Our dicing and die-attach lines move 200 mm wafers, mounted on steel film frames, between machines and storage.
We need an 8 inch metal frame cassette: an open rack that an operator carries by hand and sets on a machine's elevator.

1. Hold 25 frames. Each is 276 mm over its flats, 296 mm over its round edges and 1.2 mm thick, with a 250 mm bore. A full load weighs 55 N.
2. The elevator steps 6.35 mm. Keep the pitch within 0.05 mm, with the lowest frame 12 mm above the table. Total side play is 1 to 2.5 mm.
3. The table nest takes a body 276 mm long and 288 mm wide. Nothing may stand outside that during loading. The cassette must not rock; bottom edges flat within 0.1 mm.
4. A gripper draws frames out of the front and returns them. At home, a frame's centre is 138 mm behind the front face, and it must come away freely.
5. When carried level, frames stay within 5 mm of home. Secured, the cassette holds all frames at 30 degrees of forward tilt. One finger releases them with 15 N at most, also after a tilt. No loose parts.
6. It is carried in one gloved hand, within 5 degrees of level. The carrying parts bear 240 N, about three times the loaded weight.
7. Cassettes stack, shifting less than 2 mm on each other. Overall height is at most 215 mm.
8. Empty mass is at most 3 kg.
9. It works in cleanroom air at 15 to 60 °C, with drops of deionised water, alcohol wipes and detergent washing. No grease. Nothing may touch a wafer.
10. Worn parts are changed with hand tools.
11. We need 3,000 a year. This is a middle-priced product: cost matters, but fit in the machine comes first.
12. The maker is an aluminium machining shop. It will pay for only a few simple dedicated tools, and assembles at a bench by hand.

**Design reasoning**

**What the nest and the frame leave open**

1. The frame is 276 mm over its flats and its centre sits 138 mm behind the front. Its front and rear flats therefore lie level with the two ends of the body. Nothing can stand in front of or behind a frame without leaving the nest. Both the rear stop and the front closure must work on the round corners of the rim, at radius 148 mm.

2. Load cases:
   - Lifting: 240 N.
   - Forward tilt: 55 N × sin 30° = 27.5 N pushing the frames out.
   - One frame on its ribs: 55 / 25 = 2.2 N, which is small. Accuracy governs the slots, not strength.

**Two ribbed walls and three ties**

3. The body is two side plates, 276 × 187 × 12.5 mm, joined by a bridge at the top and two cross bars at the bottom. Folded sheet shelves would be lighter, but 50 separate shelves would each have to hold the pitch. Milling the slots from solid removes 25 × 4.85 × 7.5 × 276 mm = 251 cm³, or 0.68 kg of chips per plate, on 6,000 plates a year. A ribbed extrusion in aluminium 6063 comes close to shape, and one die serves both hands.

4. Slots are 4.85 mm wide and 7.5 mm deep, leaving 1.5 mm ribs. The extrusion carries 1 mm of stock on every face and flank, so its raw slot is 2.85 mm wide and 7.5 mm deep. That ratio of 2.6 stays under the 3 that the die allows. Milling then sets the pitch. Each mouth widens by 0.5 mm a side over 12 mm to lead the frame in.

5. The cross bars are 20 × 8 mm flat bar, 267 mm long, in seats 2 mm deep. Their length sets the slot floors 278 mm apart, which gives 2 mm of side play. They sit 0.5 mm above the table, so only the plates' edges bear on it.

**Stopping a frame on its round edge**

6. A bevelled acetal strip lies in a pocket across the ribs of each plate. The bevels stand at 30° to the slots and are tangent to the rim, so the pair stops the frame and centres it. A frame would wedge if friction passed tan 30° = 0.58. Acetal on steel is about 0.2, so it draws off freely. Two screws from outside hold each strip, and their holes are symmetric, so one part fits both sides.

**A gate that parks inside the outer face**

7. One upright of 2.5 mm spring wire closes all 25 slots. A drop-in rod would be a loose part and would need extra structure above and below the frames, because the bridge starts 82.5 mm behind the front. A wire at each side would double the operator's work. One is enough: it pushes a sliding frame against the opposite slot floor.

8. The wire turns on its own tips, in two blind holes in the gate plate. Open, the upright lies in a groove, 0.5 mm below the outer face. The plate blocks the short way in, so it swings 306° round the nose, clearing it by 1.3 mm. It passes frames on their stops by 1.3 mm.

9. Shut, the arms point 45° inward and the lower one rests on a lug. A frame's push then acts 6.7° to 7.9° past centre and holds the gate on the lug. Frames can slide 3.7 mm at most before they touch the wire.

10. At 30° of tilt the wire takes 27.5 N / cos 52.9° = 46 N. The frames spread it over 159 mm of the 182 mm upright. That gives 500 MPa with firmly held corners and 760 MPa with free ones, which spring-hard 301 stands. The pinch of point 11 doesn't add to this, because the frames' push spreads the arms and so relieves it. The middle bows by 2 to 11 mm over the same range, so this needs a test.

11. The free upright is bowed. Fitted, it pulls straight and pinches the plate with an estimated 12 N, so no separate spring is needed. The lower arm rides on an acetal pad and clicks into a 0.4 mm notch at each end of the swing. Climbing the 40° flank takes 12 N × tan 51° = 15 N at about 6.5 mm from the axis, or 3.5 N at the upright.

**Lifting from below the stacking face**

12. A fixed handle would stand in the way of the next cassette. Two handles fold outward into the bridge, a channel 111 mm wide and 12.5 mm high, and lie below its top. A single folding handle would let the cassette swing about its one axis. It would also double the load on each eye and bring a 3 mm rod to about 500 MPa, its yield. Two axes 40 mm apart, with the grips meeting in the hand, form a steady triangle.

13. Stresses at 240 N:
    - Grip: 120 N × 87 mm / 4 on a section of 75 mm³ gives 35 MPa in PA6-GF30. Each eye carries 60 N on about 37 mm², under 2 MPa.
    - Rod: 60 N × 11 mm / 2.65 mm³ gives 250 MPa, with the handle slid to one side. Cold-drawn stainless wire yields at 500 MPa or more.
    - Bridge, at the rod holes: 120 N × 111.5 mm on 370 mm³ gives 36 MPa.
    - Four M3 screws carry 60 N each into the plates.

14. The stacking pins are the 5.5 mm heads of cap screws, one in each plate's top edge. Each enters a 6.3 mm socket in the cassette above. A pressed pin would be stuck in its blind hole; the screw comes out with the key that fits the other cap screws. Its head stands only 3 mm proud, so the socket's mouth is bevelled by 1 mm to find it.

**Making 3,000 a year**

- Plates: extruded, sawn, milled, tapped, deburred, anodised black. Pockets have round ends for the cutter.
- Bridge: extruded channel, milled to length. One jig locates all its holes, so the rod bores line up. Anodised, then laser-marked at both ends of its floor, where the folded handles leave 55 mm in view: CARRY LEVEL, NEVER NOSE-DOWN. The model lacks this mark so far.
- Cross bars: stock bar, milled to length, tapped, anodised.
- Stops: acetal strip, sawn, bevelled, tapped, tumbled.
- Handles and pad: the only two moulds. Each handle is alike on both faces, so one cavity shape serves both sides. The eyes are moulded solid and drilled in a jig, because moulded bores would need a side core for each eye.
- Rods: cut from drawn wire, knurled at one end, passivated.
- Gate: bent on a wire bender with one bend radius, passivated.
- Bought: eight M3 × 16 cap screws, two M3 × 8 cap screws as stacking pins and four M3 × 16 countersunk screws, stainless.

**Putting it together**

1. Wash all parts. Screw a stacking pin into each plate with low-outgassing threadlocker, then screw on its stop, threads dry.
2. Lay the handles in the bridge, push the rods through and press their knurled ends flush.
3. Join cross bars and bridge to one plate, then add the other.
4. Square the body on a flat table and tighten the eight cap screws with low-outgassing threadlocker.
5. Lay the pad in its pocket. Push the wire's upper tip fully home, then spring the lower tip 7.6 mm over the pad and into its hole.
6. Run a gauge frame through every slot.

**Verdict on each need**

1. 25 frames: met.
2. Side play: met, 2 mm. Lowest frame at 12 mm: met. Pitch within 0.05 mm: to be tested.
3. Footprint: met, 276 × 288 mm, with the open gate inside it. Flatness and rocking: to be tested.
4. Home position: met, 138 mm. Free withdrawal: to be tested.
5. End play: met by a narrow margin, to be tested. It is 3.7 mm at most with the wire straight. At 5° off level, 55 N × sin 5° = 4.8 N pushes the frames out. The pinch still holds the arms then, which keep the corners about nine-tenths firm, so the wire bows 0.5 mm and frames slide about 4.6 mm. Hold at 30°: to be tested. Release force: about 3.5 N normally, to be tested; missed after a tilt if a full load of very dry frames lies against the wire. I estimate 13 to 23 N then, until the frames are pushed home. The upper arm needs a finger lever reaching 50 mm from the axis, which brings 23 N at the upright's 27.8 mm down to 23 × 27.8 / 50 = 13 N at the lever's very end, to be tested with dry frames. The lever must be cranked toward the plate and the top step lengthened, so that it parks inside the outer face. The model doesn't have the lever or the longer step yet. Two things have to be worked out first: how to form or fix the lever on the spring wire without upsetting its 12 N pinch, and whether a push at the top also brings the lower arm off its lug, since the upright can bow by several millimetres. No loose parts: met.
6. Strength at 240 N: met by the stresses above: grip 35 MPa against about 80 for moist PA6-GF30 at 60 °C, rod 250 against 500, bridge 36 against 170, screws 60 N / 5 mm² = 12 against 450. Level: to be tested; the rear cross bar, the stops and the gate plate's cut-outs move the empty centre of mass back about 6 mm, some 130 mm below the hand, or just under 3°. The grips' 5° slant has yet to be worked into that sum. One gloved hand: missed for large ones, whose palms are over 90 mm broad against 79 mm between a handle's legs; handles and bridge must be widened.
7. Stacking: met, 0.8 mm of play at the pins. Height: met, 190 mm over the pins.
8. Mass: met, about 2.7 kg (plates 2.04, bridge 0.32, bars 0.23, the rest 0.13).
9. Environment: met by the materials for 15 to 60 °C, water and alcohol. Detergent: open, as anodising stands only about pH 4 to 9; the buyer must name the product. Ribs, stops and wire touch only the steel frame. The wire's tips turn dry in their holes, so wear there is to be tested.
10. Service: met for stops, gate, pad, handles and stacking pins, with two hexagon keys and a punch.
11. Cost: not costed; machining and bench time at 3,000 a year must be priced.
12. Tooling: met, with two extrusion dies, two moulds without side cores and a few drill jigs. Drilling the eyes adds an operation on 6,000 handles a year. Bench assembly: met.

The gate is not meant for carrying or jolting the cassette nose-down. This hazard stays open: the wire must be thicker, or the buyer must agree to rule such handling out. Nose-down, the full 55 N doubles the tilt's stresses to between 1,000 and 1,520 MPa, and falling frames and broken wafers can cut. The bridge is therefore to bear a lasting mark: carry level, never nose-down.

design.py (build123d, millimetres) builds the pieces and their assembly, and ends with product, the parts list, where each made piece names the folder of its shop programs. Its other words: bodies: what moves as one, the first standing still; joins: how the copies of a body hold; joints: a tree, each at 0 in the pose drawn; holds_by: the pair that keeps a setting, or hand, or load; flexible: thin and springy; stops: copies that meet at the end of a range; order: each copy with the way it comes from, and how far; show: about six seconds of the product at work; bends: pressed aside as the other moves; carries: the load of its use; yearly: how many are made in a year; spec: the ratings, loads, sizes and flows of such a product.

FILE: design.py
"""Cassette for 25 film frames of 200 mm wafers. The loading end is at x = 0."""
from math import asin, cos, degrees, radians, sin, tan

from build123d import *


# The edges of plates, ribs, bridge and wire are broken by 0.15 to 0.4; drawn sharp

# Side plates
LENGTH, WIDTH, HEIGHT, PLATE = 276, 288, 187, 12.5
MIDDLE, SPAN = LENGTH / 2, WIDTH - 2 * PLATE
NOSE, CORNER = 5, 1
FIT = 0.4  # play of a stock bar in its milled seat
# Frame slots for film frame 200: floors 278 apart
SLOTS, PITCH, SLOT, SLOT_DEPTH, FIRST_SHELF = 25, 6.35, 4.85, 7.5, 12
FLARE, FLARE_L = 0.5, 12  # each slot's mouth widens, from well behind the nose

# Bridge and its rods
BRIDGE_W, BRIDGE_H, BRIDGE_WALL = 111, 12.5, 6
BRIDGE_FLOOR = 3
BRIDGE_SCREW_X, BRIDGE_HOLE_DOWN = (BRIDGE_W - BRIDGE_WALL) / 2, 5
ROD, ROD_Y, ROD_Z, ROD_CHAMFER = 3, 20, HEIGHT - BRIDGE_HOLE_DOWN, 0.3
ROD_BORE, ROD_SINK = 3.05, 3.6  # a rod slips through both walls, from either side
KNURL, KNURL_D = 5, 3.15  # only its driven end bites, and a flat ram sets it flush with the wall

# Cross bars, in seats whose corners are relieved
BAR_W, BAR_H, BAR_R, BAR_Z = 20, 8, 1, 4.5
BAR_XS = (122.5, 256.5)  # the front bar lies under the bridge
SEAT_W, SEAT_TOP, EAR, EAR_SPAN = BAR_W + FIT, BAR_Z + BAR_H / 2 + 0.1, 3, 24
SEAT_DEPTH = 2
BAR_L = SPAN + 2 * SEAT_DEPTH

# Frame stops: their bevels are tangent to the rim of film frame 200, and centre it midway along the plates
FRAME_D, STOP_BEVEL = 296, 30  # the bevel in degrees from the slots
STOP_X, STOP_Z, STOP_W, STOP_T, STOP_L, STOP_HOLES = 215, 86, 11, 12, 170, 148
POCKET_W, POCKET_Z = STOP_W + FIT, 176
POCKET_DEPTH = 8
STOP_Y = SPAN / 2 + POCKET_DEPTH

WIRE, BEND, ARM, PIVOT_X = 2.5, 3.75, 27.8, 24.7
STEP_X, STEP_TOP = 56.5, 179.5
STEP_BOTTOM = 4
TOE = 1  # chamfer under the nose, which the lower bend passes
GROOVE_W, GROOVE_DEPTH, RUNOUT_DEPTH = 6.5, 3, 4
GROOVE_X = STEP_X - GROOVE_W / 2
RUNOUTS = ((STEP_TOP - 1.5, 1), (STEP_BOTTOM, -1))
PIVOT_HOLE, PIVOT_TOP_DEPTH, PIVOT_BOTTOM_DEPTH, LOWER_TIP = 2.6, 8, 7.2, 8.4
CAMBER = 10  # degrees of bow in the free upright: fitted, it pulls straight and pinches with 12 N
PARKED = -degrees(asin((PLATE / 2 - GROOVE_DEPTH + WIRE / 2) / ARM))  # on the groove's floor
SHUT = 45
GATE_SWING = 360 + PARKED - SHUT
LUG_L, LUG_W = 12, 3.5  # left standing in the bottom step
LUG_X = PIVOT_X + PLATE / 2 / tan(radians(SHUT)) + WIRE / 2 / sin(radians(SHUT))

# Detent pad: acetal takes the pinch, so the lower arm rubs no anodising; about 4 N frees the gate
PAD_L, PAD_W, PAD_R, PAD_DEPTH, PAD_PROUD, PAD_PLAY = 12, 10.5, 2, 2, 0.6, 0.1
PAD_BORE, PAD_SINK, PAD_OFF = 3.2, 8, 0.5  # the bore is off the middle, so the pad works one way round only
PAD_RELIEF = 3  # in the pocket's front wall, for the stub of the pad's moulding gate
PAD_T, PAD_Z = PAD_DEPTH + PAD_PROUD, STEP_BOTTOM - PAD_PROUD
DETENT_DROP, DETENT_FLANK, DETENT_R = 0.4, 40, 0.4
UPPER_ARM_Z, LOWER_ARM_Z = 184.5, PAD_Z + DETENT_DROP - WIRE / 2
UPRIGHT, UPPER_TIP = UPPER_ARM_Z - LOWER_ARM_Z, UPPER_ARM_Z - STEP_TOP + PIVOT_TOP_DEPTH

# Handles: the front leg is the longer one
HANDLE_W, HANDLE_REACH, HANDLE_BAR, HANDLE_R, GRIP_SLANT = 95, 53.5, 8, 11, 5
HANDLE_WALL, HANDLE_WEB, HANDLE_EDGE, DRAFT = 1.8, 2.2, 0.5, 1
HANDLE_RIB, GRIP_RIB_X, LEG_RIB_Y = 1.6, 14.5, 30
EYE_BORE, EYE_BARREL = 3.3, 6.5  # the bore is drilled after moulding, and runs free on the rod
DROOP = 0.5  # degrees: the grip lies on the bridge's floor and the eyes turn clear of it
HANDLE_SWING = 180 + DROOP - degrees(asin(HANDLE_BAR / (2 * ROD_Y)))  # until it lies on the other's eyes

# Stacking pins: the heads of M3 x 8 cap screws, so a hexagon key changes them
PIN_L = 8
SOCKET, SOCKET_LEAD, SOCKET_DEPTH = 6.3, 8.3, 4.5  # bevelled sockets take the pins of the cassette below

# Screws, ISO 4762 and ISO 10642, M3 x 16, with low-outgassing threadlocker in metal
THREAD, SCREW_L, CLEARANCE, TAP_DRILL, TAP_DEPTH, DRILL_DEPTH = 3, 16, 3.4, 2.5, 10, 12
CAP_D, CAP_H, CAP_KEY, CBORE, CBORE_DEPTH = 5.5, 3, 2.5, 6, 3.2
FLAT_D, FLAT_KEY, CSINK, KEY_DEPTH = 6.7, 2, 6.9, 1.5
CAP_SCREWS = [(MIDDLE + s * BRIDGE_SCREW_X, ROD_Z) for s in (-1, 1)] + [(x, BAR_Z) for x in BAR_XS]
STOP_SCREWS = [(STOP_X, STOP_Z + s * STOP_HOLES / 2) for s in (-1, 1)]


def side_plate():
    """What both plates share. The outer face is y = 0 and the ribs point to +y."""
    inside = Plane.XZ.offset(-PLATE)
    with BuildPart() as plate:
        with BuildSketch() as plan:
            Rectangle(LENGTH, PLATE, align=Align.MIN)
            nose, *corners = plan.vertices().sort_by_distance((0, PLATE))
            chamfer(corners, CORNER)
            chamfer(plan.vertices().sort_by_distance(nose)[0], NOSE)
        extrude(amount=HEIGHT)
        with BuildSketch(inside):  # slots
            with Locations([(0, FIRST_SHELF + i * PITCH) for i in range(SLOTS)]):
                Polygon((0, -FLARE), (FLARE_L, 0), (LENGTH, 0), (LENGTH, SLOT), (FLARE_L, SLOT),
                        (0, SLOT + FLARE), align=None)
        extrude(amount=SLOT_DEPTH, mode=Mode.SUBTRACT)
        with BuildSketch(inside):  # pocket for the stop, open at the bottom
            SlotCenterPoint((STOP_X, 0), (STOP_X, POCKET_Z), POCKET_W)
        extrude(amount=POCKET_DEPTH, mode=Mode.SUBTRACT)
        with BuildSketch(inside):  # seats for the cross bars
            with Locations([(x, SEAT_TOP) for x in BAR_XS]):
                Rectangle(SEAT_W, SEAT_TOP, align=(Align.CENTER, Align.MAX))
                SlotOverall(EAR_SPAN, EAR, align=(Align.CENTER, Align.MAX))
        extrude(amount=SEAT_DEPTH, mode=Mode.SUBTRACT)
        with Locations(Plane.XZ):
            with Locations(CAP_SCREWS):
                CounterBoreHole(CLEARANCE / 2, CBORE / 2, CBORE_DEPTH)
            with Locations(STOP_SCREWS):
                CounterSinkHole(CLEARANCE / 2, CSINK / 2, counter_sink_angle=90)
        with Locations((MIDDLE, PLATE / 2, HEIGHT)):
            CounterBoreHole(TAP_DRILL / 2, THREAD / 2, TAP_DEPTH, DRILL_DEPTH)
        with Locations(Location((MIDDLE, PLATE / 2, 0), (180, 0, 0))):
            CounterSinkHole(SOCKET / 2, SOCKET_LEAD / 2, SOCKET_DEPTH, 90)
    return plate.part


def make_plain_plate():
    return mirror(side_plate(), Plane.XZ)


def make_gate_plate():
    blank = side_plate()
    with BuildPart() as plate:
        add(blank)
        with Locations((0, 0, STEP_TOP), (0, 0, STEP_BOTTOM - HEIGHT)):  # steps that clear the arms
            Box(STEP_X, PLATE, HEIGHT, align=Align.MIN, mode=Mode.SUBTRACT)
        with BuildSketch(Plane.XZ), Locations((0, STEP_BOTTOM)):
            Polygon((0, 0), (TOE, 0), (0, TOE), align=None)
        extrude(amount=-PLATE, mode=Mode.SUBTRACT)
        with Locations((STEP_X - GROOVE_W, 0, 0)):  # parking groove
            Box(GROOVE_W, GROOVE_DEPTH, HEIGHT, align=Align.MIN, mode=Mode.SUBTRACT)
        with BuildSketch(Plane.XZ):  # run-outs that clear the wire's bends
            for z, way in RUNOUTS:
                SlotCenterPoint((GROOVE_X - GROOVE_W, z + way * GROOVE_W), (GROOVE_X, z), GROOVE_W)
        extrude(amount=-RUNOUT_DEPTH, mode=Mode.SUBTRACT)
        with BuildSketch(), Locations((LUG_X, PLATE)):  # lug that stops the shut gate's lower arm
            Polygon((0, 0), (-LUG_W / tan(radians(SHUT)), -LUG_W), (LUG_L, -LUG_W), (LUG_L, 0), align=None)
        extrude(amount=STEP_BOTTOM)
        with BuildSketch(), Locations((PIVOT_X + PAD_OFF, PLATE / 2)):  # pocket that keys the detent pad
            RectangleRounded(PAD_L, PAD_W, PAD_R)
            with Locations((-PAD_L / 2, 0)):
                Circle(PAD_RELIEF / 2)
        extrude(amount=STEP_BOTTOM + PAD_DEPTH, mode=Mode.SUBTRACT)
        with Locations((PIVOT_X, PLATE / 2, STEP_TOP)):
            Hole(PIVOT_HOLE / 2, PIVOT_TOP_DEPTH)
        with Locations(Location((PIVOT_X, PLATE / 2, STEP_BOTTOM), (180, 0, 0))):
            Hole(PIVOT_HOLE / 2, PIVOT_BOTTOM_DEPTH)
    return plate.part


def end_faces(length):
    """Both ends of a piece that lies along y, looking outward."""
    return [Plane.XZ.rotated((0, 0, turn)).offset(length / 2) for turn in (0, 180)]


def make_bridge():
    with BuildPart() as bridge:
        with BuildSketch(Plane.XZ):
            Rectangle(BRIDGE_W, BRIDGE_H, align=(Align.CENTER, Align.MAX))
            Rectangle(BRIDGE_W - 2 * BRIDGE_WALL, BRIDGE_H - BRIDGE_FLOOR, align=(Align.CENTER, Align.MAX),
                      mode=Mode.SUBTRACT)
        extrude(amount=SPAN / 2, both=True)
        with Locations([Location((s * BRIDGE_W / 2, y, -BRIDGE_HOLE_DOWN), (0, 90 * s, 0))
                        for s in (-1, 1) for y in (-ROD_Y, ROD_Y)]):
            CounterSinkHole(ROD_BORE / 2, ROD_SINK / 2, BRIDGE_WALL, 90)
        with Locations(end_faces(SPAN)):
            with Locations([(s * BRIDGE_SCREW_X, -BRIDGE_HOLE_DOWN) for s in (-1, 1)]):
                CounterBoreHole(TAP_DRILL / 2, THREAD / 2, TAP_DEPTH, DRILL_DEPTH)
    return bridge.part


def make_cross_bar():
    with BuildPart() as bar:
        with BuildSketch(Plane.XZ):
            RectangleRounded(BAR_W, BAR_H, BAR_R)
        extrude(amount=BAR_L / 2, both=True)
        with Locations(end_faces(BAR_L)):
            CounterBoreHole(TAP_DRILL / 2, THREAD / 2, TAP_DEPTH, DRILL_DEPTH)
    return bar.part


def make_frame_stop():
    """Its back is y = 0. Turned end for end, it fits the other plate."""
    with BuildPart() as stop:
        with BuildSketch():
            Rectangle(STOP_W, STOP_T, align=(Align.CENTER, Align.MIN))
            with Locations((MIDDLE - STOP_X, STOP_Y)):  # the frame's centre
                Rectangle(FRAME_D, FRAME_D, rotation=STOP_BEVEL, mode=Mode.SUBTRACT)
        extrude(amount=STOP_L / 2, both=True)
        with Locations(Plane.XZ), GridLocations(0, STOP_HOLES, 1, 2):
            Hole(THREAD / 2)
    return stop.part


def handle_band(inset):
    """The handle's U in plan, drawn in by inset on both edges and running on past the eyes."""
    half = HANDLE_W / 2
    rise = half * tan(radians(GRIP_SLANT))
    with BuildSketch() as band:
        Polygon((-half, -half), (half, -half), (half, HANDLE_REACH - rise), (-half, HANDLE_REACH + rise),
                align=None)
        outline = fillet(band.vertices().sort_by(Axis.Y)[-2:], HANDLE_R)
        if inset:
            offset(outline, -inset)
        offset(outline, inset - HANDLE_BAR, mode=Mode.SUBTRACT)
        split(bisect_by=Plane.ZX.offset(-HANDLE_BAR))
    return band.sketch


def make_handle():
    """An H section, alike on both faces, so one moulding serves both sides. It turns about x."""
    half = HANDLE_BAR / 2
    bow, trough = handle_band(0), handle_band(HANDLE_WALL)
    with BuildPart() as pockets:
        with BuildSketch(Plane.XY.offset(-half)):
            add(trough)
            split(bisect_by=Plane.ZX.offset(HANDLE_WALL))
            with Locations((0, LEG_RIB_Y)):
                Rectangle(HANDLE_W, HANDLE_RIB, mode=Mode.SUBTRACT)
            with Locations((-GRIP_RIB_X, HANDLE_REACH), (GRIP_RIB_X, HANDLE_REACH)):
                Rectangle(HANDLE_RIB, 3 * HANDLE_BAR, mode=Mode.SUBTRACT)
        extrude(amount=half - HANDLE_WEB / 2, taper=DRAFT)
        fillet(pockets.edges().group_by(Axis.Z)[-1], HANDLE_EDGE)
    with BuildPart() as handle:
        extrude(bow, half, taper=DRAFT)
        fillet(handle.edges().group_by(Axis.Z)[-1], HANDLE_EDGE)
        mirror(pockets.part, Plane.XY, mode=Mode.SUBTRACT)
        mirror(about=Plane.XY)
        with BuildSketch(Plane.YZ):  # round ends
            Rectangle(2 * HANDLE_BAR, 2 * HANDLE_BAR, align=(Align.MAX, Align.CENTER))
            Circle(half, mode=Mode.SUBTRACT)
        extrude(amount=HANDLE_W, both=True, mode=Mode.SUBTRACT)
        with GridLocations(HANDLE_W - HANDLE_BAR, 0, 2, 1):
            Cylinder(EYE_BARREL / 2, HANDLE_BAR - HANDLE_WALL, rotation=(0, 90, 0))
        Cylinder(EYE_BORE / 2, HANDLE_W, rotation=(0, 90, 0), mode=Mode.SUBTRACT)
    return handle.part


def make_handle_rod():
    with BuildPart() as rod:
        Cylinder(ROD / 2, BRIDGE_W)
        chamfer(rod.edges().filter_by(GeomType.CIRCLE), ROD_CHAMFER)
        with Locations((0, 0, (BRIDGE_W - BRIDGE_WALL) / 2)):  # straight knurl, drawn over its crests
            Cylinder(KNURL_D / 2, KNURL)
    return rod.part


def make_wire_gate():
    """Its tips lie on z. It pinches plate and pad between the upper tip and the lower arm."""
    with BuildPart() as gate:
        with BuildLine(Plane.XZ):
            FilletPolyline((0, LOWER_TIP), (0, 0), (ARM, 0), (ARM, UPRIGHT), (0, UPRIGHT),
                           (0, UPRIGHT - UPPER_TIP), radius=BEND)
        with BuildSketch(Plane.XY.offset(LOWER_TIP)):
            Circle(WIRE / 2)
        sweep()
    return gate.part


def make_detent_pad():
    """The gate's lower arm rides under its face, z = 0, and clicks into a notch at each end of the swing."""
    deep = DETENT_DROP + WIRE / 2 * (1 / cos(radians(DETENT_FLANK)) - 1)
    lip = deep / tan(radians(DETENT_FLANK))
    with BuildPart() as pad:
        with BuildSketch(), Locations((PAD_OFF, 0)):
            RectangleRounded(PAD_L - PAD_PLAY, PAD_W - PAD_PLAY, PAD_R)
        extrude(amount=PAD_T)
        with Locations(Rot(X=180)):
            CounterSinkHole(PAD_BORE / 2, PAD_SINK / 2, counter_sink_angle=90)
        for angle in (PARKED, SHUT):
            with BuildSketch(Plane.YZ.rotated((0, 0, angle))) as notch:
                Polygon((WIRE, 0), (lip, 0), (0, deep), (-lip, 0), (-WIRE, 0), (0, -WIRE), align=None)
                fillet(notch.vertices().sort_by_distance((0, 0))[:3], DETENT_R)
            extrude(amount=PAD_L, mode=Mode.SUBTRACT)
    return pad.part


def make_cap_screw(length=SCREW_L):
    with BuildPart() as screw:
        Cylinder(CAP_D / 2, CAP_H, align=(Align.CENTER, Align.CENTER, Align.MIN))
        Cylinder(THREAD / 2, length, align=(Align.CENTER, Align.CENTER, Align.MAX))
        with BuildSketch(Plane.XY.offset(CAP_H)):
            RegularPolygon(CAP_KEY / 2, 6, major_radius=False)
        extrude(amount=-KEY_DEPTH, mode=Mode.SUBTRACT)
    return screw.part


def make_stop_screw():
    below = (Align.CENTER, Align.CENTER, Align.MAX)
    with BuildPart() as screw:
        Cone(THREAD / 2, FLAT_D / 2, (FLAT_D - THREAD) / 2, align=below)
        Cylinder(THREAD / 2, SCREW_L, align=below)
        with BuildSketch():
            RegularPolygon(FLAT_KEY / 2, 6, major_radius=False)
        extrude(amount=-KEY_DEPTH, mode=Mode.SUBTRACT)
    return screw.part


PLATE_Y = (WIDTH - PLATE) / 2
CAP_Y, FLAT_Y = WIDTH / 2 - CBORE_DEPTH, (WIDTH - CSINK + FLAT_D) / 2

if __name__ == "__main__":
    bar, stop, handle, rod = make_cross_bar(), make_frame_stop(), make_handle(), make_handle_rod()
    pin, cap_screw, stop_screw = make_cap_screw(PIN_L), make_cap_screw(), make_stop_screw()
    caps = [Location((x, s * CAP_Y, z), (-90 * s, 0, 0)) for s in (-1, 1) for x, z in CAP_SCREWS]
    flats = [Location((x, s * FLAT_Y, z), (-90 * s, 0, 0)) for s in (-1, 1) for x, z in STOP_SCREWS]
    assembly = Compound(children=[
        Location((0, -WIDTH / 2, 0)) * make_gate_plate(),  # Gate plate-1
        Location((0, WIDTH / 2, 0)) * make_plain_plate(),  # Plain plate-1
        Location((MIDDLE, 0, HEIGHT)) * make_bridge(),  # Bridge-1
        *[Location((x, 0, BAR_Z)) * bar for x in BAR_XS],  # Cross bar
        Location((STOP_X, -STOP_Y, STOP_Z)) * stop,  # Frame stop-1
        Location((STOP_X, STOP_Y, STOP_Z), (180, 0, 0)) * stop,  # Frame stop-2
        Location((MIDDLE, -ROD_Y, ROD_Z), (180 + DROOP, 0, 0)) * handle,  # Handle-1
        Location((MIDDLE, ROD_Y, ROD_Z), (-DROOP, 0, 0)) * handle,  # Handle-2
        *[Location((MIDDLE, y, ROD_Z), (0, 90, 0)) * rod for y in (-ROD_Y, ROD_Y)],  # Handle rod
        Location((PIVOT_X, -PLATE_Y, LOWER_ARM_Z), (0, 0, PARKED)) * make_wire_gate(),  # Wire gate-1
        Location((PIVOT_X, -PLATE_Y, PAD_Z)) * make_detent_pad(),  # Detent pad-1
        *[Location((MIDDLE, y, HEIGHT)) * pin for y in (-PLATE_Y, PLATE_Y)],  # Stacking pin
        *[place * cap_screw for place in caps],  # Cap screw
        *[place * stop_screw for place in flats],  # Stop screw
    ])

ANODISED = {"material": "aluminium 6063-T6", "finish": "#3c3a46 anodised aluminium"}
ACETAL = {"material": "acetal (POM)", "finish": "#1e1c24 plastic"}
product = {
    "name": "8 inch film frame cassette",
    "yearly": 3000,
    "pieces": {
        "Gate plate": {"folder": "gate_plate", **ANODISED},
        "Plain plate": {"folder": "plain_plate", **ANODISED},
        "Bridge": {"folder": "bridge", **ANODISED},
        "Cross bar": {"folder": "cross_bar", **ANODISED},
        "Frame stop": {"folder": "frame_stop", **ACETAL},
        "Detent pad": {"folder": "detent_pad", **ACETAL},
        "Handle": {"folder": "handle", "material": "PA6-GF30", "finish": "#26262e plastic"},
        "Handle rod": {"folder": "handle_rod", "material": "stainless steel 304", "finish": "stainless steel"},
        "Wire gate": {"folder": "wire_gate", "material": "stainless spring steel 301", "finish": "stainless steel",
                      "flexible": True},
        "Stacking pin": {"bought": "ISO4762 M3x8", "material": "stainless steel 304", "finish": "stainless steel"},
        "Cap screw": {"bought": "ISO4762 M3x16", "material": "stainless steel 304", "finish": "stainless steel"},
        "Stop screw": {"bought": "ISO10642 M3x16", "material": "stainless steel 304", "finish": "stainless steel"},
    },
    "bodies": {"rack": ["Gate plate-1"], "gate": ["Wire gate-1"],
               "near handle": ["Handle-1"], "far handle": ["Handle-2"]},
    "joins": [["Handle rod-1", "Bridge-1", "press"], ["Handle rod-2", "Bridge-1", "press"]],
    "joints": [
        {"name": "gate", "type": "hinge", "on": "rack", "moves": "gate", "at": [PIVOT_X, -PLATE_Y, STEP_TOP],
         "axis": [0, 0, -1], "range": [0, GATE_SWING], "holds_by": ["Wire gate-1", "Detent pad-1"]},
        {"name": "near handle", "type": "hinge", "on": "rack", "moves": "near handle",
         "at": [MIDDLE, -ROD_Y, ROD_Z], "axis": [-1, 0, 0], "range": [0, HANDLE_SWING], "holds_by": "hand"},
        {"name": "far handle", "type": "hinge", "on": "rack", "moves": "far handle",
         "at": [MIDDLE, ROD_Y, ROD_Z], "axis": [1, 0, 0], "range": [0, HANDLE_SWING], "holds_by": "hand"},
    ],
    "stops": [
        {"joint": "gate", "at": 0, "between": ["Wire gate-1", "Gate plate-1"]},
        {"joint": "gate", "at": GATE_SWING, "between": ["Wire gate-1", "Gate plate-1"]},
        {"joint": "near handle", "at": 0, "between": ["Handle-1", "Bridge-1"]},
        {"joint": "near handle", "at": HANDLE_SWING, "between": ["Handle-1", "Handle-2"]},
        {"joint": "far handle", "at": 0, "between": ["Handle-2", "Bridge-1"]},
        {"joint": "far handle", "at": HANDLE_SWING, "between": ["Handle-2", "Handle-1"]},
    ],
    "bends": [["Wire gate-1", "Detent pad-1"]],  # the lower arm springs down as it leaves a notch
    "order": [
        {"put": ["Gate plate-1"]},
        {"put": ["Stacking pin-1"], "from": [0, 0, 1], "travel": 20},
        {"put": ["Frame stop-1", "Cross bar-1", "Cross bar-2"], "from": [0, 1, 0], "travel": 20},
        {"group": "top", "steps": [
            {"put": ["Bridge-1"]},
            {"put": ["Handle-1", "Handle-2"], "from": [0, 0, 1], "travel": 20},
            {"put": ["Handle rod-1", "Handle rod-2"], "from": [1, 0, 0], "travel": 120}]},
        {"put": ["@top"], "from": [0, 1, 0], "travel": 20},
        {"put": ["Stop screw-1", "Stop screw-2", *[f"Cap screw-{n}" for n in (1, 2, 3, 4)]],
         "from": [0, -1, 0], "travel": 25},
        {"group": "far side", "steps": [
            {"put": ["Plain plate-1"]},
            {"put": ["Stacking pin-2"], "from": [0, 0, 1], "travel": 20},
            {"put": ["Frame stop-2"], "from": [0, -1, 0], "travel": 20},
            {"put": ["Stop screw-3", "Stop screw-4"], "from": [0, 1, 0], "travel": 25}]},
        {"put": ["@far side"], "from": [0, 1, 0], "travel": 30},
        {"put": [f"Cap screw-{n}" for n in (5, 6, 7, 8)], "from": [0, 1, 0], "travel": 25},
        {"put": ["Detent pad-1"], "from": [0, 0, -1], "travel": 10},
        # The upper tip goes fully home first, the lower one lying beside the plate; then the upright's middle
        # is pressed toward the plate, and the lower tip is sprung over the pad into its countersink
        {"put": ["Wire gate-1"], "from": [0, -1, 0], "travel": 20},
    ],
    "show": [
        {"move": {"gate": GATE_SWING}, "seconds": 2},
        {"move": {"near handle": 105, "far handle": 105}, "seconds": 1.3},
        {"move": {"near handle": 0, "far handle": 0}, "seconds": 1.2},
        {"move": {"gate": 0}, "seconds": 1.5},
    ],
    "carries": [{"on": ["Gate plate-1", "Plain plate-1"], "newtons": 55}],  # 25 frames with wafers
    "spec": {
        "size": [LENGTH, WIDTH, HEIGHT + CAP_H], "wafer": 200, "range_c": [15, 60],
        "grams": 2700,
        "mates": [["Gate plate-1", "frame slots 200"]],
        "loads": [  # three times the loaded weight: along each handle's legs, and upward where the eyes lift the rods
            *[{"on": f"Handle-{n}", "newtons": 120, "way": [0, s, 0],
               "at": [MIDDLE, s * (ROD_Y + HANDLE_REACH - HANDLE_BAR), ROD_Z]} for n, s in ((1, -1), (2, 1))],
            *[{"on": f"Handle rod-{n}", "newtons": 60, "way": [0, 0, 1],
               "at": [MIDDLE + end * (HANDLE_W - HANDLE_BAR) / 2, s * ROD_Y, ROD_Z]}
              for n, s in ((1, -1), (2, 1)) for end in (-1, 1)],
            {"on": "Bridge-1", "newtons": 240, "way": [0, 0, 1], "at": [MIDDLE, 0, HEIGHT - BRIDGE_H]},
        ],
    },
}
